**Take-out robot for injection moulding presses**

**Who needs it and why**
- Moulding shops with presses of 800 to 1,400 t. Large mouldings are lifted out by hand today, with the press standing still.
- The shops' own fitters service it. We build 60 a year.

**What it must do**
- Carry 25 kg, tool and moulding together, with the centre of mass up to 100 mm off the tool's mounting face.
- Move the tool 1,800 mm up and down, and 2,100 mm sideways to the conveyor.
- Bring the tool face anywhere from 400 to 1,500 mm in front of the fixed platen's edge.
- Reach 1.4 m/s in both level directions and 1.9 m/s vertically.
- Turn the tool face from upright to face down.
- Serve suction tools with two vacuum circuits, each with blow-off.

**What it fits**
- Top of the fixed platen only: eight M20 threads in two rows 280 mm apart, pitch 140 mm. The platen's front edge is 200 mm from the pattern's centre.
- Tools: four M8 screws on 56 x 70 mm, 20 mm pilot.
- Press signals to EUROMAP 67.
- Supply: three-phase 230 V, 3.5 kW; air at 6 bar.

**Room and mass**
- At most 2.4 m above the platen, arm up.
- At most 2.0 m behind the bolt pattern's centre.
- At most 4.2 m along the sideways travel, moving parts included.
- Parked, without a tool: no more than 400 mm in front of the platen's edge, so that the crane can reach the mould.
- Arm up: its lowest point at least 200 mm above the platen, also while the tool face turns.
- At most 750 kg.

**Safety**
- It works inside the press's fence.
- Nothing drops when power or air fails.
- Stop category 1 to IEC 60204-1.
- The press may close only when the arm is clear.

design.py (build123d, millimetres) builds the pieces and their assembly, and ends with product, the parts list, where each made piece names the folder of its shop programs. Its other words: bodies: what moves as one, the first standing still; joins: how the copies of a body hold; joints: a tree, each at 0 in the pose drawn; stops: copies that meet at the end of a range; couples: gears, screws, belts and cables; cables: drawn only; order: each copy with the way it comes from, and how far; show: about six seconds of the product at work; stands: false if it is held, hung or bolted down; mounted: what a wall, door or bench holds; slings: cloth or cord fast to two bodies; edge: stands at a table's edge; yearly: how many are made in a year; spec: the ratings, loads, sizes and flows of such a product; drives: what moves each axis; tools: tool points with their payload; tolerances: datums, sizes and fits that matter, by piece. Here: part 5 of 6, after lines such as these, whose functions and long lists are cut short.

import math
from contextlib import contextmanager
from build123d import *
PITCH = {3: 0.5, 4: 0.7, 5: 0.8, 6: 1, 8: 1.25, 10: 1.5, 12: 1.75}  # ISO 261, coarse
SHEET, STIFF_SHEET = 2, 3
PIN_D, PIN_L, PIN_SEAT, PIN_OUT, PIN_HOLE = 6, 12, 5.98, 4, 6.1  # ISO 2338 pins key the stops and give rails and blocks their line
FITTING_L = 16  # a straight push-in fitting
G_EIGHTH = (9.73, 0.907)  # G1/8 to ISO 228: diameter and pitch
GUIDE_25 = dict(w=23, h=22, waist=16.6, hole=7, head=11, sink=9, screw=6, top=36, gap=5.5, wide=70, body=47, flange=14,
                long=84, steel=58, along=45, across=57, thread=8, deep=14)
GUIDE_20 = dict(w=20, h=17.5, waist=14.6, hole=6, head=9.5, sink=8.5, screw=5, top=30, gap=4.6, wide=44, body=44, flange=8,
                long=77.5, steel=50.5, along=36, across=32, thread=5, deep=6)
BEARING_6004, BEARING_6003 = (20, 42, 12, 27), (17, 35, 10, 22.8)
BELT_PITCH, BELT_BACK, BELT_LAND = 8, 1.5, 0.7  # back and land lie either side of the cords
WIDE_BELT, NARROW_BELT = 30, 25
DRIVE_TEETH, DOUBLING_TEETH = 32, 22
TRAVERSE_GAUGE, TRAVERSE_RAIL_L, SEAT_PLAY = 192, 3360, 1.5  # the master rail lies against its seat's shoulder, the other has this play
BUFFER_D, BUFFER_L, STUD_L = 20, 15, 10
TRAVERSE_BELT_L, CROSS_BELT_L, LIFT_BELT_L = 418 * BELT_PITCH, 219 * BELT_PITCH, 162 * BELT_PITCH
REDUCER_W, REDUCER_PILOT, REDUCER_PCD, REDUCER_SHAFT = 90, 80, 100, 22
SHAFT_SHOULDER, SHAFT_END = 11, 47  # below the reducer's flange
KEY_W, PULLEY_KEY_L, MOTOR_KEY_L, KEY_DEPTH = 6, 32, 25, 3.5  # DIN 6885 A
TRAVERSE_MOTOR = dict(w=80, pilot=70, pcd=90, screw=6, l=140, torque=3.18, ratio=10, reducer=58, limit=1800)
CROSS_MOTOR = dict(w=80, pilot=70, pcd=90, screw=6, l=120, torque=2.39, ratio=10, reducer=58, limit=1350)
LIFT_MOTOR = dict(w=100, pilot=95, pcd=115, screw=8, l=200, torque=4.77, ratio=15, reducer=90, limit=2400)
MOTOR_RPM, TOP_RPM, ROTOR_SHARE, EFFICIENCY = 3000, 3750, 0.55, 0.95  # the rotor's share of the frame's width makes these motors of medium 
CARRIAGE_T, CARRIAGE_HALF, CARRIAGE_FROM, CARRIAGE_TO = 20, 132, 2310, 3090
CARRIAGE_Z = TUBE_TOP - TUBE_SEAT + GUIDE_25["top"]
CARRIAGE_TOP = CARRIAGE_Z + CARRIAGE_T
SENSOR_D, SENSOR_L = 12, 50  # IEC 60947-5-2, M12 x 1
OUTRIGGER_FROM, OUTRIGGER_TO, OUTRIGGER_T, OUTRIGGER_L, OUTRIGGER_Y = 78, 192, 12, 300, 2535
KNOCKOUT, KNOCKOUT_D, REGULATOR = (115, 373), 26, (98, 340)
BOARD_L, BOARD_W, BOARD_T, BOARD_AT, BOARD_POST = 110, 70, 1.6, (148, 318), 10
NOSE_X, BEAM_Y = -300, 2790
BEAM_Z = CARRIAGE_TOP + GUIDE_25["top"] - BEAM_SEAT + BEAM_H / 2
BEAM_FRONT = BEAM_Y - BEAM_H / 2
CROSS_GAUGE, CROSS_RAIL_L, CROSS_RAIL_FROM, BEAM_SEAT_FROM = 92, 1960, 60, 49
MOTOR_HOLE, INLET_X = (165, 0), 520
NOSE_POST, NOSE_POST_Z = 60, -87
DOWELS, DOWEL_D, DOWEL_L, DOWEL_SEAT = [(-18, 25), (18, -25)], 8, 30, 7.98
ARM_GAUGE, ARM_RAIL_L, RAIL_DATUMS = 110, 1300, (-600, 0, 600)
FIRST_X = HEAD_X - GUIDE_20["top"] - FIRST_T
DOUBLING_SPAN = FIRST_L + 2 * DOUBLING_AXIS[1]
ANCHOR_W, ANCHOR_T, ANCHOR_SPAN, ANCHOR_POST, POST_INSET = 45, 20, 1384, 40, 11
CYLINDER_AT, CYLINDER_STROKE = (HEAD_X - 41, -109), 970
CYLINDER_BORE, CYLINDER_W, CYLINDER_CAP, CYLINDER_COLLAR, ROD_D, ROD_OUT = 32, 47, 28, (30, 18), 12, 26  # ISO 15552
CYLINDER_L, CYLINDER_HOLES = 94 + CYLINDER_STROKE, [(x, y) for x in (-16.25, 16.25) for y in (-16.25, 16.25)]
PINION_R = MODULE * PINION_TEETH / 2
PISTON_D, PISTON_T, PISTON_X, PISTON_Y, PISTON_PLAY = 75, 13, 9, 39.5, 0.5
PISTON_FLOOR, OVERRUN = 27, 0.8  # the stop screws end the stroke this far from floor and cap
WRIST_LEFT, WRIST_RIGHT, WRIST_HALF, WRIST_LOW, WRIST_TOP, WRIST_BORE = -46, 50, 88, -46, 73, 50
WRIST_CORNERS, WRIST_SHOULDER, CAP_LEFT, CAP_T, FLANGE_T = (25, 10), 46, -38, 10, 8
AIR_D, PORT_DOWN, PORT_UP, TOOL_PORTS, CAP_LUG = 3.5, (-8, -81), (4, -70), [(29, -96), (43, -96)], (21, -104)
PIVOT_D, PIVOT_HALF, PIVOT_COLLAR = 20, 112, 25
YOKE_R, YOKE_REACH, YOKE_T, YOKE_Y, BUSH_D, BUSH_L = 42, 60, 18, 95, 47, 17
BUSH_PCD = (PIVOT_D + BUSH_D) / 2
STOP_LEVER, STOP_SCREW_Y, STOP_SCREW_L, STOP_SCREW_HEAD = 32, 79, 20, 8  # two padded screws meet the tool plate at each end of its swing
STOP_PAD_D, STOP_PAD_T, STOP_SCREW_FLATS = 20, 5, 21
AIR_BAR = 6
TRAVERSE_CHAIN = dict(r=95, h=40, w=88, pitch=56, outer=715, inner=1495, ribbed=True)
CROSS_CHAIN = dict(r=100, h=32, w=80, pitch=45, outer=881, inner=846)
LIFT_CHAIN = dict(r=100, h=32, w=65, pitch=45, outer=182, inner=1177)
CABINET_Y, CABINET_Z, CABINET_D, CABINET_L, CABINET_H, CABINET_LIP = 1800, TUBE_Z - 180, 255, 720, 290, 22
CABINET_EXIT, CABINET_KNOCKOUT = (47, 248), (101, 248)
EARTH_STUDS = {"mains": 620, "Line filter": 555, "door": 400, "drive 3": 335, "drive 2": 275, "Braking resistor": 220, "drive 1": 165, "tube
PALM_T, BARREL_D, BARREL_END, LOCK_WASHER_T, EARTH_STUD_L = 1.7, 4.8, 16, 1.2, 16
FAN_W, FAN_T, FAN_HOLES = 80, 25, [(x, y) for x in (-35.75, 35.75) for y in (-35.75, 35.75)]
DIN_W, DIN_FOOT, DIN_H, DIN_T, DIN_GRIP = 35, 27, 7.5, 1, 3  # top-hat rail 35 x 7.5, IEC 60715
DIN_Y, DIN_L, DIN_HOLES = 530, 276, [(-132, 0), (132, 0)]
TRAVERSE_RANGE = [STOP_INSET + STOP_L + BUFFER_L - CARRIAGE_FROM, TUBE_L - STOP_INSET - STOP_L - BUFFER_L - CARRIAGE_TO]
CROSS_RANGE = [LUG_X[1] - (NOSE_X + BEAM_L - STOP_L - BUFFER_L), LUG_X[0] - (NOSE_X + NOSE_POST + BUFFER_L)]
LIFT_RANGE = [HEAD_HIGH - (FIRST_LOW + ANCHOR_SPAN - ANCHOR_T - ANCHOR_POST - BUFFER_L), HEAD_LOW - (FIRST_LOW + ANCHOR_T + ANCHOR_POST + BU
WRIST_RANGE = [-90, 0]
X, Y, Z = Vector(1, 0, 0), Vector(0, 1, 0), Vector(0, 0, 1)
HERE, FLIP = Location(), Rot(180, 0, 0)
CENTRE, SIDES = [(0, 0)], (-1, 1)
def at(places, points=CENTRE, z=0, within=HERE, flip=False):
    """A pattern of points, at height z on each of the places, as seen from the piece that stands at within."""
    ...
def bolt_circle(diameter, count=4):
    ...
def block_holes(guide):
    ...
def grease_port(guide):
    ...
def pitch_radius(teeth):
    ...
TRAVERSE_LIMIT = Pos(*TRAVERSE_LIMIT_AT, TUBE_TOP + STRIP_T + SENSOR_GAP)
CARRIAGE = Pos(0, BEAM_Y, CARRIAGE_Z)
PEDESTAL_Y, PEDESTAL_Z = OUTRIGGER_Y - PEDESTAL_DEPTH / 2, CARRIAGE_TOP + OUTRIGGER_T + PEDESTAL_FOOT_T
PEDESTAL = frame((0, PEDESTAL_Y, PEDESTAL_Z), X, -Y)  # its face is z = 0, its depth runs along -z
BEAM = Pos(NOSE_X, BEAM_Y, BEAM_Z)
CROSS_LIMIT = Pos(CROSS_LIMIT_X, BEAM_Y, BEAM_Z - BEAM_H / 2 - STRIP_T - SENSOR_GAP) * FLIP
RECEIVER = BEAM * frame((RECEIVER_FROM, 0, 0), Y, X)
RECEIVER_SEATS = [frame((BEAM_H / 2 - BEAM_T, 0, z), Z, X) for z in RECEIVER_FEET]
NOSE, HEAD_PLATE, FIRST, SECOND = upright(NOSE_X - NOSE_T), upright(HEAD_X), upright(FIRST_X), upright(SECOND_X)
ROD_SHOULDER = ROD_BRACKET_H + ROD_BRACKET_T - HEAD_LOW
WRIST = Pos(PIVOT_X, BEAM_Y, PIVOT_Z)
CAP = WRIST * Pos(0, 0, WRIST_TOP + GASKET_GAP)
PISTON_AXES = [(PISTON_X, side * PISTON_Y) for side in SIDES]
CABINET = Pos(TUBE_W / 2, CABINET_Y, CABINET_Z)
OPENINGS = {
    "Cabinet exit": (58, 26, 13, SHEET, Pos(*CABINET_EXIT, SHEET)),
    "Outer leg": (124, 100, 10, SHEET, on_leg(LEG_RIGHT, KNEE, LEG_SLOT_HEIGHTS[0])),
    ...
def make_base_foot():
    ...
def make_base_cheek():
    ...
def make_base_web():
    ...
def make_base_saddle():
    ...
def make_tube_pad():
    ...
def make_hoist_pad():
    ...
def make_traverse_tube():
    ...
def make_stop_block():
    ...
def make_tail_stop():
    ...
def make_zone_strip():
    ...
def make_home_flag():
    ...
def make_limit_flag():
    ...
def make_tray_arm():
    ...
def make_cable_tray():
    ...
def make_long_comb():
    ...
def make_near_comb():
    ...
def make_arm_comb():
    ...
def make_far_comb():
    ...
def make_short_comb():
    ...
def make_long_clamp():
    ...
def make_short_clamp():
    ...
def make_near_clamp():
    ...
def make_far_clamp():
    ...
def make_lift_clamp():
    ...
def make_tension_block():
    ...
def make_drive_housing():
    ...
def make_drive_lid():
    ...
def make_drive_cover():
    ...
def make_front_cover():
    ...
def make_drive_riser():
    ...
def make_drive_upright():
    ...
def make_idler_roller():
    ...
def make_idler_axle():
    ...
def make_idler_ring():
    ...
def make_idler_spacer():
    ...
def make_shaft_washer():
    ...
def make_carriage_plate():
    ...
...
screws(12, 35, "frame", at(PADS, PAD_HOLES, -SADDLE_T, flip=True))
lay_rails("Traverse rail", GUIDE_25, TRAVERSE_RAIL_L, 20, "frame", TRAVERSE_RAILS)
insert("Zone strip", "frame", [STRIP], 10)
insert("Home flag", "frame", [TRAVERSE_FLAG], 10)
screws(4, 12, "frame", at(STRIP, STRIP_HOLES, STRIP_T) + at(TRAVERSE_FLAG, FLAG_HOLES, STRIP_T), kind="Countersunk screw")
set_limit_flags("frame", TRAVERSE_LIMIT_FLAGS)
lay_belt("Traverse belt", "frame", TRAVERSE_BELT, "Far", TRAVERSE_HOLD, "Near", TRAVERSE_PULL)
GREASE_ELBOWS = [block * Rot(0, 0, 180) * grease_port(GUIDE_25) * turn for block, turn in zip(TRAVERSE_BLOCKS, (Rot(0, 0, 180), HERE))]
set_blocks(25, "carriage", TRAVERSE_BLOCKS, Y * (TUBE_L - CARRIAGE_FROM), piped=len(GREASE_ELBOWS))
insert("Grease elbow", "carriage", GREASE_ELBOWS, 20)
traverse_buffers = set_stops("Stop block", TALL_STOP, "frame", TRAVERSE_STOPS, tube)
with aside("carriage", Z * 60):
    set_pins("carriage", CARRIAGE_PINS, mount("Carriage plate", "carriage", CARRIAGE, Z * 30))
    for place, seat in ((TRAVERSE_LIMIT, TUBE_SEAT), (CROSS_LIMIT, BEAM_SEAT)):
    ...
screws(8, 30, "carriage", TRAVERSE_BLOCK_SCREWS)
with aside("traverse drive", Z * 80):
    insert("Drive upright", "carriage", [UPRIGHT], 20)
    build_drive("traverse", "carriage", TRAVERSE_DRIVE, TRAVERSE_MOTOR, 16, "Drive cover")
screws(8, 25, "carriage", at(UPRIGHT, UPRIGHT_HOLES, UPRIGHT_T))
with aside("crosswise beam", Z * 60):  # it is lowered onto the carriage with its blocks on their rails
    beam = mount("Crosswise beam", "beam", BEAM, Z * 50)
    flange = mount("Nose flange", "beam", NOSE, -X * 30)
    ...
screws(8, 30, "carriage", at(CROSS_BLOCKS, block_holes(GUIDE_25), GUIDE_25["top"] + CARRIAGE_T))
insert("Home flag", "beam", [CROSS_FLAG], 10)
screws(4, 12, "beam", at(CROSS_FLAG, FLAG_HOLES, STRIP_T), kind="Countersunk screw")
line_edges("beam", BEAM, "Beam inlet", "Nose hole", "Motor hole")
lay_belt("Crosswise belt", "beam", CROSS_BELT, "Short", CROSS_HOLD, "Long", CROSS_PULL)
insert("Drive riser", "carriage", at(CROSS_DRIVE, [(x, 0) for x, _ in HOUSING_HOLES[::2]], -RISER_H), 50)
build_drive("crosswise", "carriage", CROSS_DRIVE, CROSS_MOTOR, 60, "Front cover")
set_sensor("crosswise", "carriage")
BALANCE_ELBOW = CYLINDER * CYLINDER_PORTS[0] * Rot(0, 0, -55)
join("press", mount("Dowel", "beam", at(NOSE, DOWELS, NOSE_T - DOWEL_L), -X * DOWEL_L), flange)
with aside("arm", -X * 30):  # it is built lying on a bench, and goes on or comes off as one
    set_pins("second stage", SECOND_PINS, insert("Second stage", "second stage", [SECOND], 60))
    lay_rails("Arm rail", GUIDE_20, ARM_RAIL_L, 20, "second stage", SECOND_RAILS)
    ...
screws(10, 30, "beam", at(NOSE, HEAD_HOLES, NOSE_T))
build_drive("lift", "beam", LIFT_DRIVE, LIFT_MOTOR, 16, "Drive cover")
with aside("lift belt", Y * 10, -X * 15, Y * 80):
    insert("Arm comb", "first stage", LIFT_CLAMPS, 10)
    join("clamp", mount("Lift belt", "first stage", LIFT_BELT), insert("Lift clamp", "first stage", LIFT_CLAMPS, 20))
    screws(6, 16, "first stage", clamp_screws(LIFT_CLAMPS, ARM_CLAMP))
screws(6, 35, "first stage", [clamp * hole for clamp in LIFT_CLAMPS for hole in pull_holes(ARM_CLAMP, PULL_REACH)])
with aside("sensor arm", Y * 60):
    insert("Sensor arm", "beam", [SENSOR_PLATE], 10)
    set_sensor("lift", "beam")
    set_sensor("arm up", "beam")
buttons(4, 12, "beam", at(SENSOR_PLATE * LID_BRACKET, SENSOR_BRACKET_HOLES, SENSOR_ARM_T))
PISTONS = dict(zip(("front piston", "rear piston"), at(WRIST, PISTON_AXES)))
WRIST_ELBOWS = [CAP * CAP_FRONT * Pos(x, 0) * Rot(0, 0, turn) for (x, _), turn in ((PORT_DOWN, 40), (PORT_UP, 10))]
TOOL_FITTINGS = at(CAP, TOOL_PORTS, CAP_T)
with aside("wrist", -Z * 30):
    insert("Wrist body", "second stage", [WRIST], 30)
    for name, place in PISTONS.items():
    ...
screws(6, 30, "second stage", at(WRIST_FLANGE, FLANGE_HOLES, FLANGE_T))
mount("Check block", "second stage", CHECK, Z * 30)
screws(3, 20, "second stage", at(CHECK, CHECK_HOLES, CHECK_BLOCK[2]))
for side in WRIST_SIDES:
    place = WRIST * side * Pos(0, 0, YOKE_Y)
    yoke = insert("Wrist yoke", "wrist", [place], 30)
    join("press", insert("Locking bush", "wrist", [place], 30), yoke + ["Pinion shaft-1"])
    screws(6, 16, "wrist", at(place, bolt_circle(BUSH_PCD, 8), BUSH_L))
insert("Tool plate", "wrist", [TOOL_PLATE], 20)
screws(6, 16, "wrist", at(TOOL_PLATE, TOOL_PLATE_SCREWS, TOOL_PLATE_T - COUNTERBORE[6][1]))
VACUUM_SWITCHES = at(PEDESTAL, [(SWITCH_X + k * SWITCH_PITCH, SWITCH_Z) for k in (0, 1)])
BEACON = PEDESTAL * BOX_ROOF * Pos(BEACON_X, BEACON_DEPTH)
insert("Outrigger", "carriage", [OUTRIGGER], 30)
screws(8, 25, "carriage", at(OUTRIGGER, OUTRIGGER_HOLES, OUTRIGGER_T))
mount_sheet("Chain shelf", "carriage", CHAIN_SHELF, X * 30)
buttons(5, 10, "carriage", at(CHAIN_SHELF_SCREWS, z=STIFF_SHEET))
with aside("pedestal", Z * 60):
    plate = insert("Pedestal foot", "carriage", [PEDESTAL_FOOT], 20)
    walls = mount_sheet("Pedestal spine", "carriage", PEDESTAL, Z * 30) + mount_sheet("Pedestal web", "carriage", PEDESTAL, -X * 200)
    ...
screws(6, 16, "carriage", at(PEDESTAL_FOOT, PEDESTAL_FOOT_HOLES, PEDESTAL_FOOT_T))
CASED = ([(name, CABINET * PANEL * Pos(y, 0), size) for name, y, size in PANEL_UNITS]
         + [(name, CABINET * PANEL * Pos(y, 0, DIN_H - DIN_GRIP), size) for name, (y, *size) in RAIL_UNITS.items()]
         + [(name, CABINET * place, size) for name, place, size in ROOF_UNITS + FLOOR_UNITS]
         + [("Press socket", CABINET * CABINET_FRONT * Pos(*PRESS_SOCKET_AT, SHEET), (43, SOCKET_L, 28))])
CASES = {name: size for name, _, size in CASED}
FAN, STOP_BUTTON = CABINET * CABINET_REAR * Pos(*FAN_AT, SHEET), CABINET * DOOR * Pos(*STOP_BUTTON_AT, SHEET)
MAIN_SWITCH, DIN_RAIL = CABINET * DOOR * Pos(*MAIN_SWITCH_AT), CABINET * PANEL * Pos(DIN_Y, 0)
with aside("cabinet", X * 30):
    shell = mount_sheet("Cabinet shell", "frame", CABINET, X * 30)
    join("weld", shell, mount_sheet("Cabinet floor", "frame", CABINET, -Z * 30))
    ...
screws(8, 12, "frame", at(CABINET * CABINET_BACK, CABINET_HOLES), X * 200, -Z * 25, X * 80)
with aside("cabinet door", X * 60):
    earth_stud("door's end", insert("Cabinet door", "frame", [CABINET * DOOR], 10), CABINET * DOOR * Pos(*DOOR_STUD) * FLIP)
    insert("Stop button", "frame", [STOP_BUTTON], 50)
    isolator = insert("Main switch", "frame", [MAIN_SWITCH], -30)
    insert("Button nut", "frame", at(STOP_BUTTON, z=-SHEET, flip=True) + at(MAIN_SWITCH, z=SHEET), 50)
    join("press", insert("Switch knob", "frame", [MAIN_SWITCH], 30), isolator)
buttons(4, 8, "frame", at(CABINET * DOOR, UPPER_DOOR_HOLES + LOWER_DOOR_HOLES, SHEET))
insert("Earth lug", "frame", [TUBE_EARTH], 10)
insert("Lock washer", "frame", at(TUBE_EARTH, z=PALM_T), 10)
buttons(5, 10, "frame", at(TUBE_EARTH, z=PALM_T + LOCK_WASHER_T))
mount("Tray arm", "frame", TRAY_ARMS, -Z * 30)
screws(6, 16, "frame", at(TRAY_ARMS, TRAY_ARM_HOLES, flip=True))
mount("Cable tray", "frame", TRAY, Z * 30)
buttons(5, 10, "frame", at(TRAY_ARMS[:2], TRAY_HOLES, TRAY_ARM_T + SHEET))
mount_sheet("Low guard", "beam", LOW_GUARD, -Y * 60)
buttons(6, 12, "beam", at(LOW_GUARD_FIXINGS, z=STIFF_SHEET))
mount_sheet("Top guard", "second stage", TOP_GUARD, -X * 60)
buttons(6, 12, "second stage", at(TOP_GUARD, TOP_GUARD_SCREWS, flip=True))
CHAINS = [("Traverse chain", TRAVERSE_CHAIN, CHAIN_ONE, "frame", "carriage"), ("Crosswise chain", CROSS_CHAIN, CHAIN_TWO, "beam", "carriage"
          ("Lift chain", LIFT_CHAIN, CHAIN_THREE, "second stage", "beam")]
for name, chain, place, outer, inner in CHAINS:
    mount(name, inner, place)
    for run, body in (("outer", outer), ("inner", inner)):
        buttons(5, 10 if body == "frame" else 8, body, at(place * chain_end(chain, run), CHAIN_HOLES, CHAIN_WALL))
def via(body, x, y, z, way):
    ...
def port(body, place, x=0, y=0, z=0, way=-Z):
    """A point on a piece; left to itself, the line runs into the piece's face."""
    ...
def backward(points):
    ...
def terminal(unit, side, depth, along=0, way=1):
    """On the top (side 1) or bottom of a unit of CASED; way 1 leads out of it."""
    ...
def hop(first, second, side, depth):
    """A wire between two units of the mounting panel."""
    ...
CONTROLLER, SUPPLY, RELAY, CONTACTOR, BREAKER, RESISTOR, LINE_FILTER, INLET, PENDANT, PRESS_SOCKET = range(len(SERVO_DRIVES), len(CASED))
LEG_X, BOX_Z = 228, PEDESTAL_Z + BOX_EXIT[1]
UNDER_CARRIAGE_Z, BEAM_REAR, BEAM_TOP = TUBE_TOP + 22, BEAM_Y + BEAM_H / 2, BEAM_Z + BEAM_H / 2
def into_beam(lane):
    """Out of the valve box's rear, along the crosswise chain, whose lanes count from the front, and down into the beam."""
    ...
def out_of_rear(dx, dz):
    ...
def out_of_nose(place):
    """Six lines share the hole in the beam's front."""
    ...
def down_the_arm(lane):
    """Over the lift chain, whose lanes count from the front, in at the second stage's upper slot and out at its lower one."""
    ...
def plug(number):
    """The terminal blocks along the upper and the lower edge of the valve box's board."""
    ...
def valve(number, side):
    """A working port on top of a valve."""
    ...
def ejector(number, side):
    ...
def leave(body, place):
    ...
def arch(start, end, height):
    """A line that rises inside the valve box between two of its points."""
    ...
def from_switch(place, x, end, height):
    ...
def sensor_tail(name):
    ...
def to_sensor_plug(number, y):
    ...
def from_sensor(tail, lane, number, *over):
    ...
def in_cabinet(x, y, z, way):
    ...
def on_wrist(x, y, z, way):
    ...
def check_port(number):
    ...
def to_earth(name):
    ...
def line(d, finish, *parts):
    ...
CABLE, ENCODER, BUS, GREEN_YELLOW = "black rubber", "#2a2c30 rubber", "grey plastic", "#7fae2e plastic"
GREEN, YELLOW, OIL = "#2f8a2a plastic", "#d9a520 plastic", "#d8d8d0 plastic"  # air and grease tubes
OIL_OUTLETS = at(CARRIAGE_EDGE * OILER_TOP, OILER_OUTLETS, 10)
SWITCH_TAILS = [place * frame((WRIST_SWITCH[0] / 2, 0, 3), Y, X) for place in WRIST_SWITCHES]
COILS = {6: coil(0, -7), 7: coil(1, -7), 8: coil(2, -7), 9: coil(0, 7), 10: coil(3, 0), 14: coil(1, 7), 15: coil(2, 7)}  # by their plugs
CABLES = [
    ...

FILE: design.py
    *[line(6, finish, [leave("carriage", valve(0, side))], into_beam(lane), down_the_arm(lane), [port("second stage", check_port(1 + lane))])
      for lane, (side, finish) in enumerate(zip(SIDES, (YELLOW, GREEN)))],
    *[line(6, finish, [leave("second stage", check_port(number)), over, port("second stage", elbow * SMALL_ELBOW["mouth"])])
      for finish, number, over, elbow in zip((YELLOW, GREEN), (0, 3), (on_wrist(-27, -91, 133, -X - Y - 0.3 * Z), on_wrist(13, -89, 130, -X - 0.8 * Y)), WRIST_ELBOWS)],
    *[line(6, YELLOW, [leave("carriage", ejector(k, 1)), via("carriage", 180, OUTRIGGER_Y + 85, BOX_Z - 8, Y + 0.4 * Z)], into_beam(2 + k), down_the_arm(2 + k),
           [on_wrist(16 + 4 * k, -88, 142 + 4 * k, X - 0.6 * Y - 0.6 * Z), port("second stage", TOOL_FITTINGS[k], z=FITTING_L)]) for k in (0, 1)],
    line(4, CABLE, [leave("carriage", plug(4)), port("carriage", plug(4), 0, 25, 12, Y), via("carriage", 215, OUTRIGGER_Y + 75, BOX_Z - 20, Z + 0.3 * Y)], into_beam(4), down_the_arm(4),
         [on_wrist(-18, -80, 155, -X - 0.5 * Z), on_wrist(-36, -55, 115, Y - 1.5 * Z), on_wrist(-46, -8, 70, 0.4 * Y - Z), port("second stage", SWITCH_TAILS[0])]),
    line(3, CABLE, [leave("second stage", SWITCH_TAILS[0]), on_wrist(-47, 25, 60, Y), on_wrist(-46, 80, 62, Y), on_wrist(-28, 94, 64, X), on_wrist(42, 94, 64, X), on_wrist(56, 72, 50, -Y - Z),
                    on_wrist(55, 5, -36, -Z), port("second stage", SWITCH_TAILS[1])]),
    line(8, GREEN, [port("carriage", PEDESTAL, REGULATOR[0], REGULATOR[1] + 6, -SHEET - 40)], into_beam(5)[:-1],
         [via("beam", NOSE_X + INLET_X - 10, BEAM_Y + 4, BEAM_Z + 10, -Z), via("beam", NOSE_X + INLET_X + 40, BEAM_Y - 8, BEAM_Z - 25, X), port("beam", RECEIVER * RECEIVER_PORTS[0])]),
    line(8, GREEN, [leave("beam", RECEIVER * RECEIVER_PORTS[1]), via("beam", NOSE_X + INLET_X, BEAM_Y + 20, BEAM_Z - 35, -X)], out_of_nose(5),
         [via("beam", NOSE_X + 50, BEAM_FRONT - 50, BEAM_Z - 62, -X - 0.3 * Y - 0.6 * Z), port("beam", BALANCE_ELBOW * LARGE_ELBOW["mouth"])]),
    line(4, CABLE, [leave("carriage", plug(5)), port("carriage", plug(5), 0, 25, 12, Y), via("carriage", 200, OUTRIGGER_Y + 70, BOX_Z - 20, Z + 0.3 * Y)], into_beam(6), out_of_rear(0, 7),
         [via("beam", NOSE_X + 150, BEAM_REAR + 60, BEAM_Z - 10, Y - Z), *[via("beam", x, BEAM_REAR + 92, BEAM_Z - 80, -X) for x in (NOSE_X + 100, FIRST_X + 25)],
          via("beam", FIRST_X - 18, BEAM_REAR + 66, BEAM_Z - 74, Z - Y), port("beam", sensor_tail("lift"))]),
    line(3, CABLE, [leave("beam", sensor_tail("lift")), port("beam", sensor_tail("arm up"))]),
    line(4, CABLE, from_sensor(sensor_tail("zone"), 0, 0, via("carriage", 0, CARRIAGE_FROM - 5, CARRIAGE_TOP + 38, X), via("carriage", 80, CARRIAGE_FROM + 60, CARRIAGE_TOP + 30, Y + 0.3 * X))),
    line(4, CABLE, from_sensor(sensor_tail("traverse"), 1, 1, via("carriage", 72, CARRIAGE_FROM + 20, CARRIAGE_TOP + 34, Y + 0.5 * X))),
    line(4, CABLE, from_sensor(TRAVERSE_LIMIT * Pos(0, 0, SENSOR_L), 2, 1, via("carriage", 55, OUTRIGGER_Y - 22, CARRIAGE_TOP + 40, X),
                               via("carriage", 92, OUTRIGGER_Y + 5, CARRIAGE_TOP + 55, 0.5 * X + Y))),
    line(4, CABLE, from_sensor(sensor_tail("crosswise"), 3, 2, via("carriage", 95, OUTRIGGER_Y + 88, CARRIAGE_TOP + 120, X - Y - Z))),
    line(4, CABLE, [leave("carriage", CROSS_LIMIT * Pos(0, 0, SENSOR_L)), via("carriage", 200, BEAM_Y - 25, CARRIAGE_Z - 15, -Y), via("carriage", 220, OUTRIGGER_Y + 100, CARRIAGE_Z - 8, -Y),
                    via("carriage", LEG_X, OUTRIGGER_Y + 45, PEDESTAL_Z + 70, Z)], to_sensor_plug(2, OUTRIGGER_Y + 45)),
    *[line(3, CABLE, arch(leave("carriage", place), port("carriage", plug(number)), 365 + 4 * k)) for k, (number, place) in enumerate(COILS.items())],
    line(3, CABLE, [port("carriage", BEACON, z=-12), via("carriage", 205, OUTRIGGER_Y + 20, PEDESTAL_Z + 360, Y - 0.3 * Z), port("carriage", plug(11))]),
    *[line(3, CABLE, from_switch(place, 6, port("carriage", plug(12 + k)), 385)) for k, place in enumerate(VACUUM_SWITCHES)],
    *[line(4, YELLOW, from_switch(place, -2, port("carriage", ejector(k, 1)), 392)) for k, place in enumerate(VACUUM_SWITCHES)],
    *[line(6, GREEN, arch(leave("carriage", valve(1 + k, 1)), port("carriage", ejector(k, -1)), 360)) for k in (0, 1)],
    *[line(6, GREEN, arch(leave("carriage", valve(1 + k, -1)), port("carriage", ejector(k, 0)), 390)) for k in (0, 1)],
    line(8, GREEN, arch(leave("carriage", valve(4, -1)), port("carriage", PEDESTAL, REGULATOR[0], REGULATOR[1] - 6, -SHEET - 40, Z), 362)),
    *[line(4, OIL, [leave("carriage", outlet), via("carriage", side * 36, CARRIAGE_FROM + 12, CARRIAGE_TOP + 22, X * side),
                    via("carriage", side * 128, CARRIAGE_FROM - 10, CARRIAGE_TOP - 5, X * side * 0.3 - Z), port("carriage", elbow, 18, 0, 7.5, -X)]) for side, outlet, elbow in zip(SIDES, OIL_OUTLETS, GREASE_ELBOWS)],
    line(8, CABLE, [port("frame", CASED[INLET][1]), port("frame", MAIN_SWITCH, 0, -22.5, -22, Y)]),
    line(8, CABLE, [port("frame", MAIN_SWITCH, z=-45), in_cabinet(80, 530, 240, -X - 0.5 * Y), port("frame", CASED[LINE_FILTER][1], 0, -4.5, way=Z)]),
    line(8, CABLE, [port("frame", CASED[LINE_FILTER][1], 0, 4.5), in_cabinet(48, 555, 228, Y - 0.5 * Z), terminal(BREAKER, 1, 30, way=-1)]),
    line(3, GREEN_YELLOW, [port("frame", CASED[INLET][1], 0, -7), in_cabinet(130, 600, 215, Z - X), in_cabinet(35, 578, 258, -X)], to_earth("mains")),
    *[line(3, GREEN_YELLOW, [port("frame", CASED[unit][1], -7, 0)], to_earth(CASED[unit][0])) for unit in (RESISTOR, LINE_FILTER)],
    line(3, GREEN_YELLOW, backward(to_earth("door")), [in_cabinet(40, 358, 262, X), in_cabinet(200, 375, 240, X)], to_earth("door's end")),

    *[line(3, GREEN_YELLOW, backward(to_earth(f"drive {k + 1}")), [in_cabinet(60, EARTH_STUDS[f"drive {k + 1}"] - 45, 262, X - 0.3 * Y), terminal(k, 1, 68, 20, -1)]) for k in range(3)],
    line(3, GREEN_YELLOW, backward(to_earth("tube")), [via("frame", CABINET.position.X + 62, CABINET_Y + y, CABINET_Z + CABINET_EXIT[1] + 5, -Y) for y in (25, -6)], to_earth("tube's end")),
    *[line(5, CABLE, hop(k, k + 1, -1, 115)) for k in (0, 1)],
    line(8, CABLE, hop(BREAKER, CONTACTOR, -1, 40)), line(5, CABLE, hop(BREAKER, SUPPLY, -1, 60)),
    *[line(7, CABLE, hop(CONTACTOR, k, -1, 30 + 12 * k)) for k in range(3)],
    *[line(4, ENCODER, hop(RELAY, k, -1, 72 + 8 * k)) for k in range(3)],
    *[line(5, BUS, hop(CONTROLLER, k, 1, 90 + 10 * k)) for k in range(3)],
    line(4, CABLE, hop(SUPPLY, CONTROLLER, 1, 70)), line(4, CABLE, hop(SUPPLY, RELAY, 1, 50)), line(4, CABLE, hop(RELAY, CONTACTOR, 1, 70)),
    line(4, CABLE, hop(SUPPLY, 2, 1, 80)),
    line(5, CABLE, [port("frame", CASED[RESISTOR][1]), terminal(2, 1, 55, way=-1)]),
    line(3, CABLE, [port("frame", CASED[RESISTOR][1], 6, 3), in_cabinet(135, 300, 262, Y), terminal(RELAY, 1, 80, -12, -1)]),  # its cut-out
    line(4, CABLE, [port("frame", STOP_BUTTON, z=-40), terminal(RELAY, 1, 95, way=-1)]),
    line(4, CABLE, hop(RELAY, CONTROLLER, 1, 60)),  # the stop signal, and the reset
    line(3, CABLE, [port("frame", FAN, -FAN_W / 2, 20, FAN_T / 2, -X), in_cabinet(70, 640, 268, -Y), terminal(SUPPLY, 1, 30, way=-1)]),
    # Each socket has one cable to the controller, and one for the stop circuits to the safety relay
    *[line(d, CABLE, [port("frame", CASED[PRESS_SOCKET][1], 0, drop), in_cabinet(x, 20, 28, X), in_cabinet(x + 30, 120, 12, Y), in_cabinet(x + 10, CASED[unit][1].position.Y - CABINET_Y - 70, 14, Y),
                      terminal(unit, -1, depth, way=-1)]) for d, drop, x, unit, depth in ((9, -20, 110, CONTROLLER, 110), (6, -8, 125, RELAY, 100))],
    *[line(6, CABLE, [port("frame", CASED[PENDANT][1], 0, side * 4), over, terminal(unit, -1, depth, 12, -1)])
      for side, over, unit, depth in ((1, in_cabinet(170, 425, 30, -Y - 0.5 * X), CONTROLLER, 120), (-1, in_cabinet(160, 488, 40, -X), RELAY, 100))]]


def copies(name, piece):
    return [place * piece for place in PLACES[name]]


if __name__ == "__main__":
    assembly = Compound(children=[
        *copies("Base foot", make_base_foot()),  # Base foot
        *copies("Base cheek", make_base_cheek()),  # Base cheek
        *copies("Base web", make_base_web()),  # Base web
        *copies("Base saddle", make_base_saddle()),  # Base saddle
        *copies("Traverse tube", make_traverse_tube()),  # Traverse tube
        *copies("Tube pad", make_tube_pad()),  # Tube pad
        *copies("Hoist pad", make_hoist_pad()),  # Hoist pad
        *copies("Traverse rail", make_rail(GUIDE_25, TRAVERSE_RAIL_L)),  # Traverse rail
        *copies("Zone strip", make_zone_strip()),  # Zone strip
        *copies("Home flag", make_home_flag()),  # Home flag
        *copies("Limit flag", make_limit_flag()),  # Limit flag
        *copies("Far comb", make_far_comb()),  # Far comb
        *copies("Near comb", make_near_comb()),  # Near comb
        *copies("Traverse belt", make_belt_run(TRAVERSE_BELT_L, WIDE_BELT)),  # Traverse belt
        *copies("Far clamp", make_far_clamp()),  # Far clamp
        *copies("Near clamp", make_near_clamp()),  # Near clamp
        *copies("Tension block", make_tension_block()),  # Tension block
        *copies("Guide block 25", make_guide_block(GUIDE_25)),  # Guide block 25
        *copies("Block cap 25", make_block_cap(GUIDE_25)),  # Block cap 25
        *copies("Grease nipple", make_grease_nipple_nipple()),  # Grease nipple
        *copies("Grease elbow", make_grease_elbow()),  # Grease elbow
        *copies("Key pin", make_dowel(PIN_D, PIN_L)),  # Key pin
        *copies("Stop block", make_stop_block()),  # Stop block
        *copies("Buffer", make_buffer()),  # Buffer
        *copies("Carriage plate", make_carriage_plate()),  # Carriage plate
        *copies("Proximity switch", make_proximity_switch()),  # Proximity switch
        *copies("Thin nut M12", make_nut(12)),  # Thin nut M12
        *copies("Stop lug", make_stop_lug()),  # Stop lug
        *copies("Grease distributor", make_oiler()),  # Grease distributor
        *copies("Sensor bracket", make_sensor_bracket()),  # Sensor bracket
        *copies("Drive upright", make_drive_upright()),  # Drive upright
        *copies("Drive housing", make_drive_housing()),  # Drive housing
        *copies("Idler axle", make_idler_axle()),  # Idler axle
        *copies("Idler roller", make_idler_roller()),  # Idler roller
        *copies("Bearing 6004 outer", make_bearing_outer(BEARING_6004)),  # Bearing 6004 outer
        *copies("Bearing 6004 inner", make_bearing_inner(BEARING_6004)),  # Bearing 6004 inner
        *copies("Idler spacer", make_idler_spacer()),  # Idler spacer
        *copies("Idler ring", make_idler_ring()),  # Idler ring
        *copies("Drive lid", make_drive_lid()),  # Drive lid
        *copies("Traverse reducer case", make_reducer_case(TRAVERSE_MOTOR)),  # Traverse reducer case
        *copies("Traverse reducer output", make_reducer_output(TRAVERSE_MOTOR)),  # Traverse reducer output
        *copies("Traverse reducer input", make_reducer_input(TRAVERSE_MOTOR)),  # Traverse reducer input
        *copies("Pulley key", make_parallel_key(PULLEY_KEY_L)),  # Pulley key
        *copies("Drive pulley", make_drive_pulley()),  # Drive pulley
        *copies("Shaft washer", make_shaft_washer()),  # Shaft washer
        *copies("Traverse motor", make_motor_case(TRAVERSE_MOTOR)),  # Traverse motor
        *copies("Traverse motor rotor", make_motor_rotor(TRAVERSE_MOTOR)),  # Traverse motor rotor
        *copies("Motor key", make_parallel_key(MOTOR_KEY_L)),  # Motor key
        *copies("Belt bight", make_belt_bight(WIDE_BELT)),  # Belt bight
        *copies("Drive cover", make_drive_cover()),  # Drive cover
        *copies("Crosswise beam", make_crosswise_beam()),  # Crosswise beam
        *copies("Nose flange", make_nose_flange()),  # Nose flange
        *copies("Nose gusset", make_nose_gusset()),  # Nose gusset
        *copies("Lift pad", make_lift_pad()),  # Lift pad
        *copies("Air receiver", make_receiver()),  # Air receiver
        *copies("Tail plate", make_tail_plate()),  # Tail plate
        *copies("Crosswise rail", make_rail(GUIDE_25, CROSS_RAIL_L)),  # Crosswise rail
        *copies("Standoff M6x60", make_post(NOSE_POST)),  # Standoff M6x60
        *copies("Tail stop", make_tail_stop()),  # Tail stop
        *copies("Beam inlet strip", make_edge_strip("Beam inlet")),  # Beam inlet strip
        *copies("Nose hole strip", make_edge_strip("Nose hole")),  # Nose hole strip
        *copies("Motor hole strip", make_edge_strip("Motor hole")),  # Motor hole strip
        *copies("Short comb", make_short_comb()),  # Short comb
        *copies("Long comb", make_long_comb()),  # Long comb
        *copies("Crosswise belt", make_belt_run(CROSS_BELT_L, WIDE_BELT)),  # Crosswise belt
        *copies("Short clamp", make_short_clamp()),  # Short clamp
        *copies("Long clamp", make_long_clamp()),  # Long clamp
        *copies("Drive riser", make_drive_riser()),  # Drive riser
        *copies("Crosswise reducer case", make_reducer_case(CROSS_MOTOR)),  # Crosswise reducer case
        *copies("Crosswise reducer output", make_reducer_output(CROSS_MOTOR)),  # Crosswise reducer output
        *copies("Crosswise reducer input", make_reducer_input(CROSS_MOTOR)),  # Crosswise reducer input
        *copies("Crosswise motor", make_motor_case(CROSS_MOTOR)),  # Crosswise motor
        *copies("Crosswise motor rotor", make_motor_rotor(CROSS_MOTOR)),  # Crosswise motor rotor
        *copies("Front cover", make_front_cover()),  # Front cover
        *copies("Dowel", make_dowel(DOWEL_D, DOWEL_L)),  # Dowel
        *copies("Second stage", make_second_stage()),  # Second stage
        *copies("Arm rail", make_rail(GUIDE_20, ARM_RAIL_L)),  # Arm rail
        *copies("Guide block 20", make_guide_block(GUIDE_20)),  # Guide block 20
        *copies("Block cap 20", make_block_cap(GUIDE_20)),  # Block cap 20
        *copies("First stage", make_first_stage()),  # First stage
        *copies("Limit vane", make_limit_vane()),  # Limit vane
        *copies("Doubling pulley", make_doubling_pulley()),  # Doubling pulley
        *copies("Bearing 6003 outer", make_bearing_outer(BEARING_6003)),  # Bearing 6003 outer
        *copies("Bearing 6003 inner", make_bearing_inner(BEARING_6003)),  # Bearing 6003 inner
        *copies("Pulley spacer", make_pulley_spacer()),  # Pulley spacer
        *copies("Doubling axle", make_doubling_axle()),  # Doubling axle
        *copies("Doubling spacer", make_doubling_spacer()),  # Doubling spacer
        *copies("Pulley fork", make_pulley_fork()),  # Pulley fork
        *copies("Arm comb", make_arm_comb()),  # Arm comb
        *copies("Doubling belt", make_doubling_belt()),  # Doubling belt
        *copies("Stage grip", make_stage_grip()),  # Stage grip
        *copies("Sliding grip", make_sliding_grip()),  # Sliding grip
        *copies("Head grip", make_head_grip()),  # Head grip
        *copies("Head plate", make_head_plate()),  # Head plate
        *copies("Stage catch", make_stage_catch()),  # Stage catch
        *copies("Stage dog", make_stage_dog()),  # Stage dog
        *copies("Arm flag", make_arm_flag()),  # Arm flag
        *copies("Wrist flange", make_wrist_flange()),  # Wrist flange
        *copies("Cylinder foot", make_cylinder_foot()),  # Cylinder foot
        *copies("Rod bracket", make_rod_bracket()),  # Rod bracket
        *copies("Balance cylinder", make_cylinder_barrel()),  # Balance cylinder
        *copies("Cylinder rod", make_cylinder_rod()),  # Cylinder rod
        *copies("Nut M10", make_nut(10)),  # Nut M10
        *copies("Cylinder strap", make_cylinder_strap()),  # Cylinder strap
        *copies("Balance elbow", make_elbow(LARGE_ELBOW)),  # Balance elbow
        *copies("Silencer", make_silencer()),  # Silencer
        *copies("Belt anchor", make_belt_anchor()),  # Belt anchor
        *copies("Standoff M6x40", make_post(ANCHOR_POST)),  # Standoff M6x40
        *copies("Lift reducer case", make_reducer_case(LIFT_MOTOR)),  # Lift reducer case
        *copies("Lift reducer output", make_reducer_output(LIFT_MOTOR)),  # Lift reducer output
        *copies("Lift reducer input", make_reducer_input(LIFT_MOTOR)),  # Lift reducer input
        *copies("Lift motor", make_motor_case(LIFT_MOTOR)),  # Lift motor
        *copies("Lift motor rotor", make_motor_rotor(LIFT_MOTOR)),  # Lift motor rotor
        *copies("Lift belt", make_belt_run(LIFT_BELT_L, WIDE_BELT)),  # Lift belt
        *copies("Lift clamp", make_lift_clamp()),  # Lift clamp
        *copies("Sensor arm", make_sensor_arm()),  # Sensor arm
        *copies("Wrist body", make_wrist_body()),  # Wrist body
        *copies("Wrist piston", make_wrist_piston()),  # Wrist piston
        *copies("O-ring 69x3", make_o_ring(69, 3)),  # O-ring 69x3
        *copies("Guide band", make_guide_band()),  # Guide band
        *copies("Pinion shaft", make_pinion_shaft()),  # Pinion shaft
        *copies("Bearing carrier", make_bearing_carrier()),  # Bearing carrier
        *copies("O-ring 20x2.5", make_o_ring(20, 2.5)),  # O-ring 20x2.5
        *copies("O-ring 46x2", make_o_ring(46, 2)),  # O-ring 46x2
        *copies("Wrist gasket", make_wrist_gasket()),  # Wrist gasket
        *copies("Wrist cap", make_wrist_cap()),  # Wrist cap
        *copies("Elbow", make_elbow(SMALL_ELBOW)),  # Elbow
        *copies("Straight fitting", make_straight_fitting()),  # Straight fitting
        *copies("Wrist switch", make_wrist_switch()),  # Wrist switch
        *copies("Stop screw", make_stop_screw()),  # Stop screw
        *copies("Check block", make_check_block()),  # Check block
        *copies("Wrist yoke", make_wrist_yoke()),  # Wrist yoke
        *copies("Locking bush", make_locking_bush()),  # Locking bush
        *copies("Tool plate", make_tool_plate()),  # Tool plate
        *copies("Outrigger", make_outrigger()),  # Outrigger
        *copies("Chain shelf", make_chain_shelf()),  # Chain shelf
        *copies("Clinch nut M5", make_clinch_nut(5)),  # Clinch nut M5
        *copies("Pedestal foot", make_pedestal_foot()),  # Pedestal foot
        *copies("Pedestal spine", make_pedestal_spine()),  # Pedestal spine
        *copies("Clinch nut M4", make_clinch_nut(4)),  # Clinch nut M4
        *copies("Pedestal web", make_pedestal_web()),  # Pedestal web
        *copies("Pedestal front", make_pedestal_front()),  # Pedestal front
        *copies("Pedestal rear", make_pedestal_rear()),  # Pedestal rear
        *copies("Board standoff", make_board_standoff()),  # Board standoff
        *copies("Leg gusset", make_leg_gusset()),  # Leg gusset
        *copies("Chain jib", make_chain_jib()),  # Chain jib
        *copies("Jib gusset", make_jib_gusset()),  # Jib gusset
        *copies("Outer leg strip", make_edge_strip("Outer leg")),  # Outer leg strip
        *copies("Inner leg strip", make_edge_strip("Inner leg")),  # Inner leg strip
        *copies("Box exit strip", make_edge_strip("Box exit")),  # Box exit strip
        *copies("IO board", make_io_board()),  # IO board
        *copies("Valve manifold", make_valve_manifold()),  # Valve manifold
        *copies("Vacuum ejector", make_ejector()),  # Vacuum ejector
        *copies("Vacuum switch", make_vacuum_switch()),  # Vacuum switch
        *copies("Switch display", make_switch_display()),  # Switch display
        *copies("Balance regulator", make_regulator()),  # Balance regulator
        *copies("Beacon", make_beacon()),  # Beacon
        *copies("Beacon base", make_beacon_base()),  # Beacon base
        *copies("Valve hood", make_valve_hood()),  # Valve hood
        *copies("Cabinet shell", make_cabinet_shell()),  # Cabinet shell
        *copies("Cabinet floor", make_cabinet_floor()),  # Cabinet floor
        *copies("Mounting panel", make_mounting_panel()),  # Mounting panel
        *copies("Cabinet front", make_cabinet_front()),  # Cabinet front
        *copies("Cabinet rear", make_cabinet_rear()),  # Cabinet rear
        *copies("Earth stud", make_earth_stud()),  # Earth stud
        *copies("Nut M5", make_nut(5)),  # Nut M5
        *copies("Earth lug", make_earth_lug()),  # Earth lug
        *copies("Lock washer", make_lock_washer()),  # Lock washer
        *copies("Cabinet exit strip", make_edge_strip("Cabinet exit")),  # Cabinet exit strip
        *copies("Fan", make_fan()),  # Fan
        *copies("Top-hat rail", make_din_rail()),  # Top-hat rail
        *copies("Servo drive", make_cased_unit(*CASES["Servo drive"])),  # Servo drive
        *copies("Motion controller", make_cased_unit(*CASES["Motion controller"])),  # Motion controller
        *copies("Power supply", make_rail_unit(*CASES["Power supply"])),  # Power supply
        *copies("Safety relay", make_rail_unit(*CASES["Safety relay"])),  # Safety relay
        *copies("Contactor", make_rail_unit(*CASES["Contactor"])),  # Contactor
        *copies("Circuit breaker", make_rail_unit(*CASES["Circuit breaker"])),  # Circuit breaker
        *copies("Braking resistor", make_braking_resistor(*CASES["Braking resistor"])),  # Braking resistor
        *copies("Line filter", make_cased_unit(*CASES["Line filter"])),  # Line filter
        *copies("Mains inlet", make_cased_unit(*CASES["Mains inlet"])),  # Mains inlet
        *copies("Pendant socket", make_cased_unit(*CASES["Pendant socket"])),  # Pendant socket
        *copies("Press socket", make_cased_unit(*CASES["Press socket"])),  # Press socket
        *copies("Filter regulator", make_filter_regulator()),  # Filter regulator
        *copies("Cabinet door", make_cabinet_door()),  # Cabinet door
        *copies("Stop button", make_stop_button()),  # Stop button
        *copies("Main switch", make_main_switch()),  # Main switch
        *copies("Button nut", make_button_nut()),  # Button nut
        *copies("Switch knob", make_switch_knob()),  # Switch knob
        *copies("Tray arm", make_tray_arm()),  # Tray arm
        *copies("Cable tray", make_cable_tray()),  # Cable tray
        *copies("Low guard", make_low_guard()),  # Low guard
        *copies("Top guard", make_top_guard()),  # Top guard
        *copies("Traverse chain", make_drag_chain(TRAVERSE_CHAIN)),  # Traverse chain
        *copies("Crosswise chain", make_drag_chain(CROSS_CHAIN)),  # Crosswise chain
        *copies("Lift chain", make_drag_chain(LIFT_CHAIN)),  # Lift chain
        *copies("Button screw M3x6", make_button_screw(3, 6)),  # Button screw M3x6
        *copies("Button screw M3x10", make_button_screw(3, 10)),  # Button screw M3x10
        *copies("Button screw M4x8", make_button_screw(4, 8)),  # Button screw M4x8
        *copies("Button screw M4x10", make_button_screw(4, 10)),  # Button screw M4x10
        *copies("Button screw M4x12", make_button_screw(4, 12)),  # Button screw M4x12
        *copies("Button screw M5x8", make_button_screw(5, 8)),  # Button screw M5x8
        *copies("Button screw M5x10", make_button_screw(5, 10)),  # Button screw M5x10
        *copies("Button screw M6x12", make_button_screw(6, 12)),  # Button screw M6x12
        *copies("Button screw M6x16", make_button_screw(6, 16)),  # Button screw M6x16
        *copies("Countersunk screw M3x10", make_countersunk_screw(3, 10)),  # Countersunk screw M3x10
        *copies("Countersunk screw M4x12", make_countersunk_screw(4, 12)),  # Countersunk screw M4x12
        *copies("Countersunk screw M5x14", make_countersunk_screw(5, 14)),  # Countersunk screw M5x14
        *copies("Countersunk screw M6x20", make_countersunk_screw(6, 20)),  # Countersunk screw M6x20
        *copies("Screw M3x20", make_cap_screw(3, 20)),  # Screw M3x20
        *copies("Screw M4x16", make_cap_screw(4, 16)),  # Screw M4x16
        *copies("Screw M4x20", make_cap_screw(4, 20)),  # Screw M4x20
        *copies("Screw M4x25", make_cap_screw(4, 25)),  # Screw M4x25
        *copies("Screw M5x14", make_cap_screw(5, 14)),  # Screw M5x14
        *copies("Screw M5x16", make_cap_screw(5, 16)),  # Screw M5x16
        *copies("Screw M5x20", make_cap_screw(5, 20)),  # Screw M5x20
        *copies("Screw M5x25", make_cap_screw(5, 25)),  # Screw M5x25
        *copies("Screw M6x16", make_cap_screw(6, 16)),  # Screw M6x16
        *copies("Screw M6x20", make_cap_screw(6, 20)),  # Screw M6x20
        *copies("Screw M6x25", make_cap_screw(6, 25)),  # Screw M6x25
        *copies("Screw M6x30", make_cap_screw(6, 30)),  # Screw M6x30
        *copies("Screw M6x35", make_cap_screw(6, 35)),  # Screw M6x35
        *copies("Screw M6x65", make_cap_screw(6, 65)),  # Screw M6x65
        *copies("Screw M6x75", make_cap_screw(6, 75)),  # Screw M6x75
        *copies("Screw M8x12", make_cap_screw(8, 12)),  # Screw M8x12
        *copies("Screw M8x16", make_cap_screw(8, 16)),  # Screw M8x16
        *copies("Screw M8x20", make_cap_screw(8, 20)),  # Screw M8x20
        *copies("Screw M8x25", make_cap_screw(8, 25)),  # Screw M8x25
        *copies("Screw M8x30", make_cap_screw(8, 30)),  # Screw M8x30
        *copies("Screw M8x45", make_cap_screw(8, 45)),  # Screw M8x45
        *copies("Screw M8x50", make_cap_screw(8, 50)),  # Screw M8x50
        *copies("Screw M8x60", make_cap_screw(8, 60)),  # Screw M8x60
        *copies("Screw M8x100", make_cap_screw(8, 100)),  # Screw M8x100
        *copies("Screw M10x30", make_cap_screw(10, 30)),  # Screw M10x30
        *copies("Screw M12x35", make_cap_screw(12, 35)),  # Screw M12x35
    ])

# ================================================================ the product
STEEL, ALUMINIUM, EXTRUDED = "mild steel S235", "aluminium 6061-T6", "aluminium 6063-T6"
WHITE, BLACK, BRIGHT, BLACKENED = "#dbe6ee paint", "#17181a paint", "aluminium", "blackened steel"
MADE = {
    (STEEL, WHITE): ["Base foot", "Base cheek", "Base web", "Base saddle", "Tube pad", "Hoist pad", "Traverse tube", "Limit flag", "Tray arm", "Cable tray", "Front cover", "Drive cover",
                     "Chain shelf", "Pedestal foot", "Pedestal front", "Pedestal rear", "Pedestal spine", "Pedestal web", "Leg gusset", "Valve hood", "Chain jib", "Jib gusset",
                     "Crosswise beam", "Tail plate", "Nose flange", "Nose gusset", "Lift pad", "Low guard", "Top guard",
                     "Cabinet shell", "Cabinet floor", "Cabinet front", "Cabinet rear", "Cabinet door", "Mounting panel"],
    (STEEL, "#3f463f paint"): ["Zone strip"],
    (STEEL, BLACKENED): ["Home flag", "Carriage plate", "Outrigger", "Drive upright", "Sensor bracket", "Stop lug", "Tension block", "Long clamp", "Near clamp",
                         "Long comb", "Short comb", "Near comb", "Far comb", "Arm comb", "Shaft washer", "Cylinder strap", "Rod bracket", "Sensor arm", "Limit vane", "Arm flag"],
    ("steel C45", "steel"): ["Idler axle", "Idler ring", "Idler spacer", "Doubling axle"],
    ("alloy steel 42CrMo4", "steel"): ["Wrist piston", "Pinion shaft"],
    (ALUMINIUM, BRIGHT): ["Stop block", "Lift clamp", "Drive housing", "Drive lid", "Drive riser", "Head plate", "Doubling spacer", "Pulley spacer", "Belt anchor",
                          "Stage catch", "Stage dog", "Wrist body", "Wrist cap", "Wrist flange", "Bearing carrier", "Wrist yoke"],
    (ALUMINIUM, BLACK): ["Tail stop", "Short clamp", "Far clamp", "Idler roller", "Pulley fork", "Head grip", "Stage grip", "Sliding grip", "Cylinder foot", "Tool plate"],
    (EXTRUDED, BRIGHT): ["First stage", "Second stage"],
    ("rubber NBR", "black rubber"): ["Wrist gasket"],
    ("FR4", "green plastic"): ["IO board"]}
PIECES = {name: {"folder": name.lower().replace(" ", "_"), "material": material, "finish": finish}
          for (material, finish), names in MADE.items() for name in names}


def threads(places, size, depth, male=False, pitch=None):
    return [{"male": male, "d": size, "pitch": pitch or PITCH[size], "from": xyz(place.position), "to": xyz((place * Pos(0, 0, -depth)).position)} for place in places]


def buy(name, sold_as, material, finish, grams, **more):
    PIECES[name] = {"bought": sold_as, "material": material, "finish": finish, "grams": round(grams) or grams, **more}


STANDARDS = {"Screw": "ISO4762", "Button screw": "ISO7380", "Countersunk screw": "ISO10642", "O-ring": "ORING", "Clinch nut": "CLINCH"}
PIECES |= {name: {"bought": f"{STANDARDS[kind]} {size}"} for name in PLACES for kind, _, size in [name.rpartition(" ")] if kind in STANDARDS}
PIECES |= {f"Bearing {size} {part}": {"bought": f"BEARING {size}"} for size in (6003, 6004) for part in ("inner", "outer")}
PIECES |= {"Thin nut M12": {"bought": "ISO4035 M12x1"}, "Nut M10": {"bought": "ISO4032 M10x1.25"}, "Dowel": {"bought": f"ISO2338 {DOWEL_D}x{DOWEL_L}"}}
PIECES |= {"Key pin": {"bought": f"ISO2338 {PIN_D}x{PIN_L}"}}
PIECES |= {"Nut M5": {"bought": "ISO4032 M5"}, "Earth stud": {"bought": f"STUD M5x{EARTH_STUD_L}"}, "Board standoff": {"bought": f"STANDOFF M3x{SHEET + BOARD_POST}"}}
buy("Earth lug", "bare ring terminal 4 mm2, M5", "copper, tinned", "tin", 2)
buy("Lock washer", "spring lock washer M5, DIN 127 B", "zinc steel", "zinc steel", 0.4)
PIECES["Screw M8x45"]["finish"] = "zinc steel"
for size, guide, block, rails in ((25, GUIDE_25, 540, {"Traverse rail": 3.21 * TRAVERSE_RAIL_L, "Crosswise rail": 3.21 * CROSS_RAIL_L}),
                                  (20, GUIDE_20, 270, {"Arm rail": 2.21 * ARM_RAIL_L})):
    sold_as = f"profile rail guide, size {size}, with its ball blocks"
    buy(f"Guide block {size}", sold_as, "steel", "steel", block, threads=threads(at(HERE, block_holes(guide), guide["top"]), guide["thread"], guide["deep"]))
    buy(f"Block cap {size}", sold_as, "POM", "black plastic", 18, threads=threads([grease_port(guide)], 6, 7))
    for name, grams in rails.items():
        buy(name, sold_as, "steel", "steel", grams)
buy("Grease elbow", "grease line elbow M6, for 4 mm tube", "brass", "brass", 10, threads=threads([HERE], 6, 5, True))
buy("Grease nipple", "grease nipple M6, DIN 71412 C, 90 degrees", "zinc steel", "zinc steel", 8.3, threads=threads([HERE], GREASE_NIPPLE_D, GREASE_NIPPLE_DEEP, True))

for title, motor, watts, grams, gearing in (("Traverse", TRAVERSE_MOTOR, "1000 W", 3200, 3000), ("Crosswise", CROSS_MOTOR, "750 W", 2600, 3000),
                                            ("Lift", LIFT_MOTOR, "1500 W with 24 V holding brake of 6 N m", 6500, 4200)):
    sold_as = f"medium-inertia AC servo motor 230 V {watts}, {MOTOR_RPM} rpm rated, 5000 top, with absolute multi-turn encoder"
    buy(f"{title} motor", sold_as, "aluminium", BLACK, 0.72 * grams)
    buy(f"{title} motor rotor", sold_as, "steel", "steel", 0.28 * grams)
    sold_as = f"planetary reducer {motor['ratio']}:1, 90 mm frame, for a {watts.split(' with')[0]} motor"
    buy(f"{title} reducer case", sold_as, "steel", "#c4c2bc paint", gearing - 900,
        threads=threads(at(HERE, bolt_circle(REDUCER_PCD), flip=True), 6, 14) + threads(at(HERE, bolt_circle(motor["pcd"]), motor["reducer"]), motor["screw"], 14))
    buy(f"{title} reducer output", sold_as, "steel", "steel", 800, threads=threads(at(HERE, z=-SHAFT_END, flip=True), 8, 19))
    buy(f"{title} reducer input", sold_as, "steel", "steel", 110)
for name, length in (("Traverse belt", TRAVERSE_BELT_L), ("Crosswise belt", CROSS_BELT_L), ("Lift belt", LIFT_BELT_L), ("Belt bight", 400)):
    buy(name, f"open timing belt HTD 8M-{WIDE_BELT}, high-flex steel cords", "rubber", "black rubber", 0.0069 * length * WIDE_BELT)
buy("Doubling belt", f"open timing belt HTD 8M-{NARROW_BELT}, {2 * DOUBLING_SPAN + DOUBLING_TEETH * BELT_PITCH} long, steel cords", "rubber", "black rubber", 550)
buy("Drive pulley", f"timing pulley HTD 8M, {DRIVE_TEETH} teeth, flanged, keyed bore {REDUCER_SHAFT}", "steel C45", BLACKENED, 1250)
buy("Doubling pulley", f"timing idler pulley HTD 8M, {DOUBLING_TEETH} teeth, flanged, bored for 6003", "aluminium", BRIGHT, 110)
for name, length in (("Pulley key", PULLEY_KEY_L), ("Motor key", MOTOR_KEY_L)):
    buy(name, f"parallel key DIN 6885 A {KEY_W}x{KEY_W}x{length}", "steel", "steel", 0.27 * length)
for name, (length, width, _, thickness, _) in OPENINGS.items():
    buy(f"{name} strip", f"edge grommet strip for a {thickness} mm wall, cut to line {length} x {width}", "rubber", "black rubber", 0.003 * (length + width) * (7 + thickness))
buy("Guide band", f"piston guide band 4 x 1.55, bronze-filled PTFE, for a {PISTON_D} bore", "PTFE", "#6b4f35 plastic", 4, flexible=True)
buy("Stop screw", f"stop screw M8 x {STOP_SCREW_L} with urethane pad {STOP_PAD_D} x {STOP_PAD_T}, 90 Shore A, and lock nut", "steel", "zinc steel", 21,
    threads=threads(at(HERE, z=-STOP_SCREW_HEAD), 8, STOP_SCREW_L, True))
buy("Check block", "double pilot-operated check valve, push-in ports for 6 mm tube", "aluminium", BRIGHT, 40)
buy("Air receiver", "air receiver 5 l, 11 bar, with safety valve 8 bar and drain", "steel", "grey paint", 2900, threads=threads(RECEIVER_SEATS, 6, 10))
for name, chain, *_ in CHAINS:
    buy(name, f"drag chain {chain['h']} x {chain['w']}, R{chain['r']}", "PA6", "#232528 plastic", 0.0005 * chain["h"] * chain["w"] * (chain["outer"] + chain["inner"] + math.pi * chain["r"]), flexible=True)
buy("Buffer", f"rubber buffer {BUFFER_D} x {BUFFER_L}, stud M6", "rubber", "black rubber", 14, threads=threads([HERE], 6, STUD_L, True))
for length in (NOSE_POST, ANCHOR_POST):
    buy(f"Standoff M6x{length}", f"hexagon standoff M6 x {length}, male and female", "steel", "zinc steel", 0.67 * length,
        threads=threads([HERE], 6, STUD_L, True) + threads(at(HERE, z=length), 6, STUD_L + 2))
buy("Locking bush", f"keyless locking bush {PIVOT_D} x {BUSH_D}", "steel", BRIGHT, 165, threads=threads(at(HERE, bolt_circle(BUSH_PCD, 8), BUSH_L), 6, BUSH_L))
buy("Balance cylinder", f"ISO air cylinder {CYLINDER_BORE} x {CYLINDER_STROKE}", "aluminium", BRIGHT, 2600,
    threads=threads(at(HERE, CYLINDER_HOLES, flip=True), 6, 16) + threads(CYLINDER_PORTS, G_EIGHTH[0], 8, pitch=G_EIGHTH[1]))
buy("Cylinder rod", PIECES["Balance cylinder"]["bought"], "steel", "chrome", 1000, threads=threads(at(HERE, z=ROD_SHOULDER), 10, 22, True, 1.25))
for name, sold_as, finish, grams in (("Elbow", "push-in elbow M5, for 6 mm tube", "white plastic", 6), ("Straight fitting", "push-in fitting M5, for 6 mm tube", "nickel", 5)):
    buy(name, sold_as, "brass", finish, grams, threads=threads([HERE], 5, 4, True))
for name, sold_as, finish, grams in (("Balance elbow", "push-in elbow G1/8, for 8 mm tube", "white plastic", 16), ("Silencer", "sintered silencer G1/8", "brass", 10)):
    buy(name, sold_as, "brass", finish, grams, threads=threads([HERE], G_EIGHTH[0], 6, True, G_EIGHTH[1]))
buy("Grease distributor", "grease distributor, one nipple and two outlets", "aluminium", BRIGHT, 50)
buy("Proximity switch", "inductive proximity switch M12, flush, 24 V, 4 mm", "brass", "dark grey plastic", 30, threads=threads(at(HERE, z=SENSOR_L - 10), SENSOR_D, SENSOR_L - 10, True, 1))
buy("Wrist switch", "inductive proximity switch, block type, flush, for all metals, 24 V, 4 mm", "ABS", "black plastic", 12)
buy("Vacuum switch", "digital vacuum switch 24 V, with panel adapter", "ABS", "#b9b7b0 plastic", 45)
buy("Switch display", PIECES["Vacuum switch"]["bought"], "PC", "black plastic", 2)
buy("Balance regulator", "miniature non-relieving regulator with check valve, 0.5 to 7 bar", "aluminium", "#d8d6cf plastic", 90, threads=threads(at(HERE, z=10), SENSOR_D, 10, True, 1))
buy("Beacon", "LED beacon lamp with buzzer 24 V 2 W", "PC", "#a3161c plastic", 50)
buy("Beacon base", PIECES["Beacon"]["bought"], "ABS", "black plastic", 20, threads=threads([HERE], SENSOR_D, 12, True, 1))
buy("Valve manifold", "manifold with one 5/3, two double 3/2 (one half open, one shut at rest) and one 5/2 solenoid valves 24 V 1 W, exhaust throttles and a supply tap", "aluminium", BRIGHT, 850)
buy("Vacuum ejector", "vacuum ejector, nozzle 1.5, with check valve, and throttled blow-off port with its own check valve", "aluminium", "black plastic", 70)
buy("Filter regulator", "air filter regulator with gauge and lockable dump valve, G1/4", "aluminium", "dark grey plastic", 420)
buy("Fan", "fan 24 V 2 W, 80 x 25", "PBT", "black plastic", 85, threads=threads(at(HERE, FAN_HOLES, FAN_T), 4, FAN_T))
buy("Stop button", "emergency stop button 22 mm, 2 NC, 24 V", "PA6", "red plastic", 60, threads=threads([HERE], 22, 12, True, 1))
buy("Button nut", "mounting nut M22 x 1 for panel switches", "PA6", "black plastic", 5, threads=threads(at(HERE, z=6), 22, 6, pitch=1))
buy("Main switch", "main switch 3-pole 25 A 230 V, 22 mm mounting, with lockable knob", "PA6", "grey plastic", 120, threads=threads(at(HERE, z=10), 22, 10, True, 1))
buy("Switch knob", PIECES["Main switch"]["bought"], "PA6", "red plastic", 35)
buy("Top-hat rail", f"top-hat rail {DIN_W} x {DIN_H}, IEC 60715, {DIN_L} long", "steel", "zinc steel", 0.35 * DIN_L)
for name, sold_as, finish, grams in (
        ("Servo drive", "servo drive 3 x 230 V, 1.5 kW, 9 A, 27 A peak, with safe torque off and dynamic brake", "dark grey plastic", 1800),
        ("Motion controller", "three-axis motion controller 24 V 12 W, with EUROMAP 67 interface", "dark grey plastic", 700),
        ("Power supply", "power supply 230 V to 24 V 5 A", "aluminium", 600), ("Safety relay", "two-channel safety relay 24 V, with instant and delayed contacts", "yellow plastic", 320),
        ("Contactor", "contactor 3-pole 25 A, coil 24 V", "grey plastic", 420), ("Circuit breaker", "circuit breaker 3-pole C20, 230 V", "white plastic", 360),
        ("Braking resistor", "braking resistor 40 ohm 400 W with touch guard and thermal cut-out", BLACK, 1200), ("Mains inlet", "mains inlet connector 3P+PE 230 V 25 A", "black plastic", 180),
        ("Line filter", "three-phase line filter 230 V 20 A", BLACK, 800), ("Pendant socket", "teach pendant socket, 17 poles", "black plastic", 70),
        ("Press socket", "press interface socket, 50 poles, EUROMAP 67", "black plastic", 220)):
    buy(name, sold_as, "aluminium" if name in ("Braking resistor", "Line filter", "Power supply") else "PC", finish, grams)

PISTON_STROKE = math.radians(WRIST_RANGE[1] - WRIST_RANGE[0]) * PINION_R
joint("traverse", "slide", "frame", "carriage", CARRIAGE.position, Y, TRAVERSE_RANGE)
joint("crosswise", "slide", "carriage", "beam", BEAM.position, X, CROSS_RANGE)
joint("lift", "slide", "beam", "first stage", FIRST.position, Z, LIFT_RANGE)
joint("telescope", "slide", "first stage", "second stage", SECOND.position, Z, LIFT_RANGE)
joint("wrist", "hinge", "second stage", "wrist", WRIST.position, Y, WRIST_RANGE)
for name, place in PISTONS.items():
    joint(name, "slide", "second stage", name, place.position, Z, [0, PISTON_STROKE])
DOUBLING_TURNS = 360 / (DOUBLING_TEETH * BELT_PITCH)
COUPLES += [{"follows": "telescope", "drive": "lift", "ratio": 1, "between": stage_combs[:1] + head_comb, "belt": "Doubling belt-1"},
            {"follows": "upper pulley", "drive": "telescope", "ratio": DOUBLING_TURNS, "between": ["Doubling pulley-2"] + stage_combs[1:], "belt": "Doubling belt-1"},
            {"follows": "lower pulley", "drive": "upper pulley", "between": ["Doubling pulley-1", "Doubling pulley-2"], "belt": "Doubling belt-1"}]
COUPLES += [{"follows": "wrist", "drive": "front piston", "ratio": -1 / math.radians(PINION_R), "between": ["Pinion shaft-1", "Wrist piston-1"]},
            {"follows": "rear piston", "drive": "wrist", "ratio": -math.radians(PINION_R), "between": ["Wrist piston-2", "Pinion shaft-1"]}]


def servo(axis, motor, **more):
    force = motor["torque"] * motor["ratio"] * EFFICIENCY * 1000 / pitch_radius(DRIVE_TEETH)
    return {"joint": axis, "by": [f"{axis.capitalize()} motor-1", f"{axis.capitalize()} motor rotor-1"], "rated": round(force), "peak": motor["limit"],
            "speed": round(TOP_RPM / 60 / motor["ratio"] * DRIVE_TEETH * BELT_PITCH), **more}


def air(inlet, outlet):
    return {"of": "air", "bar": AIR_BAR, "in": xyz(inlet.position), "out": xyz(outlet.position), "bore": 2}


# To the pistons' undersides, to their tops, and the two vacuum lines through the cap
FLOWS = [air(elbow * SMALL_ELBOW["mouth"] * Pos(0, 0, -16), WRIST * Pos(0, y, z)) for elbow, z in zip(WRIST_ELBOWS, (PISTON_FLOOR - 1, WRIST_TOP - 10)) for _, y in PISTON_AXES]
FLOWS += [air(CAP * Pos(*hole, CAP_T + 5), CAP * Pos(*hole, -5)) for hole in TOOL_PORTS]
# One valve feeds both pistons and the pinion ties them, so they are one drive: 90 N m at the wrist, the friction of seals and racks taken off.
# That holds the payload upright with its centre 100 mm off the tool plate while the arm lifts at 1 g (84 N m).
PISTON_FORCE = round(0.85 * len(PISTONS) * AIR_BAR / 10 * math.pi * PISTON_D ** 2 / 4)
READY = {"crosswise": -30, "lift": -10}  # clear of the overtravel switches, the arm up
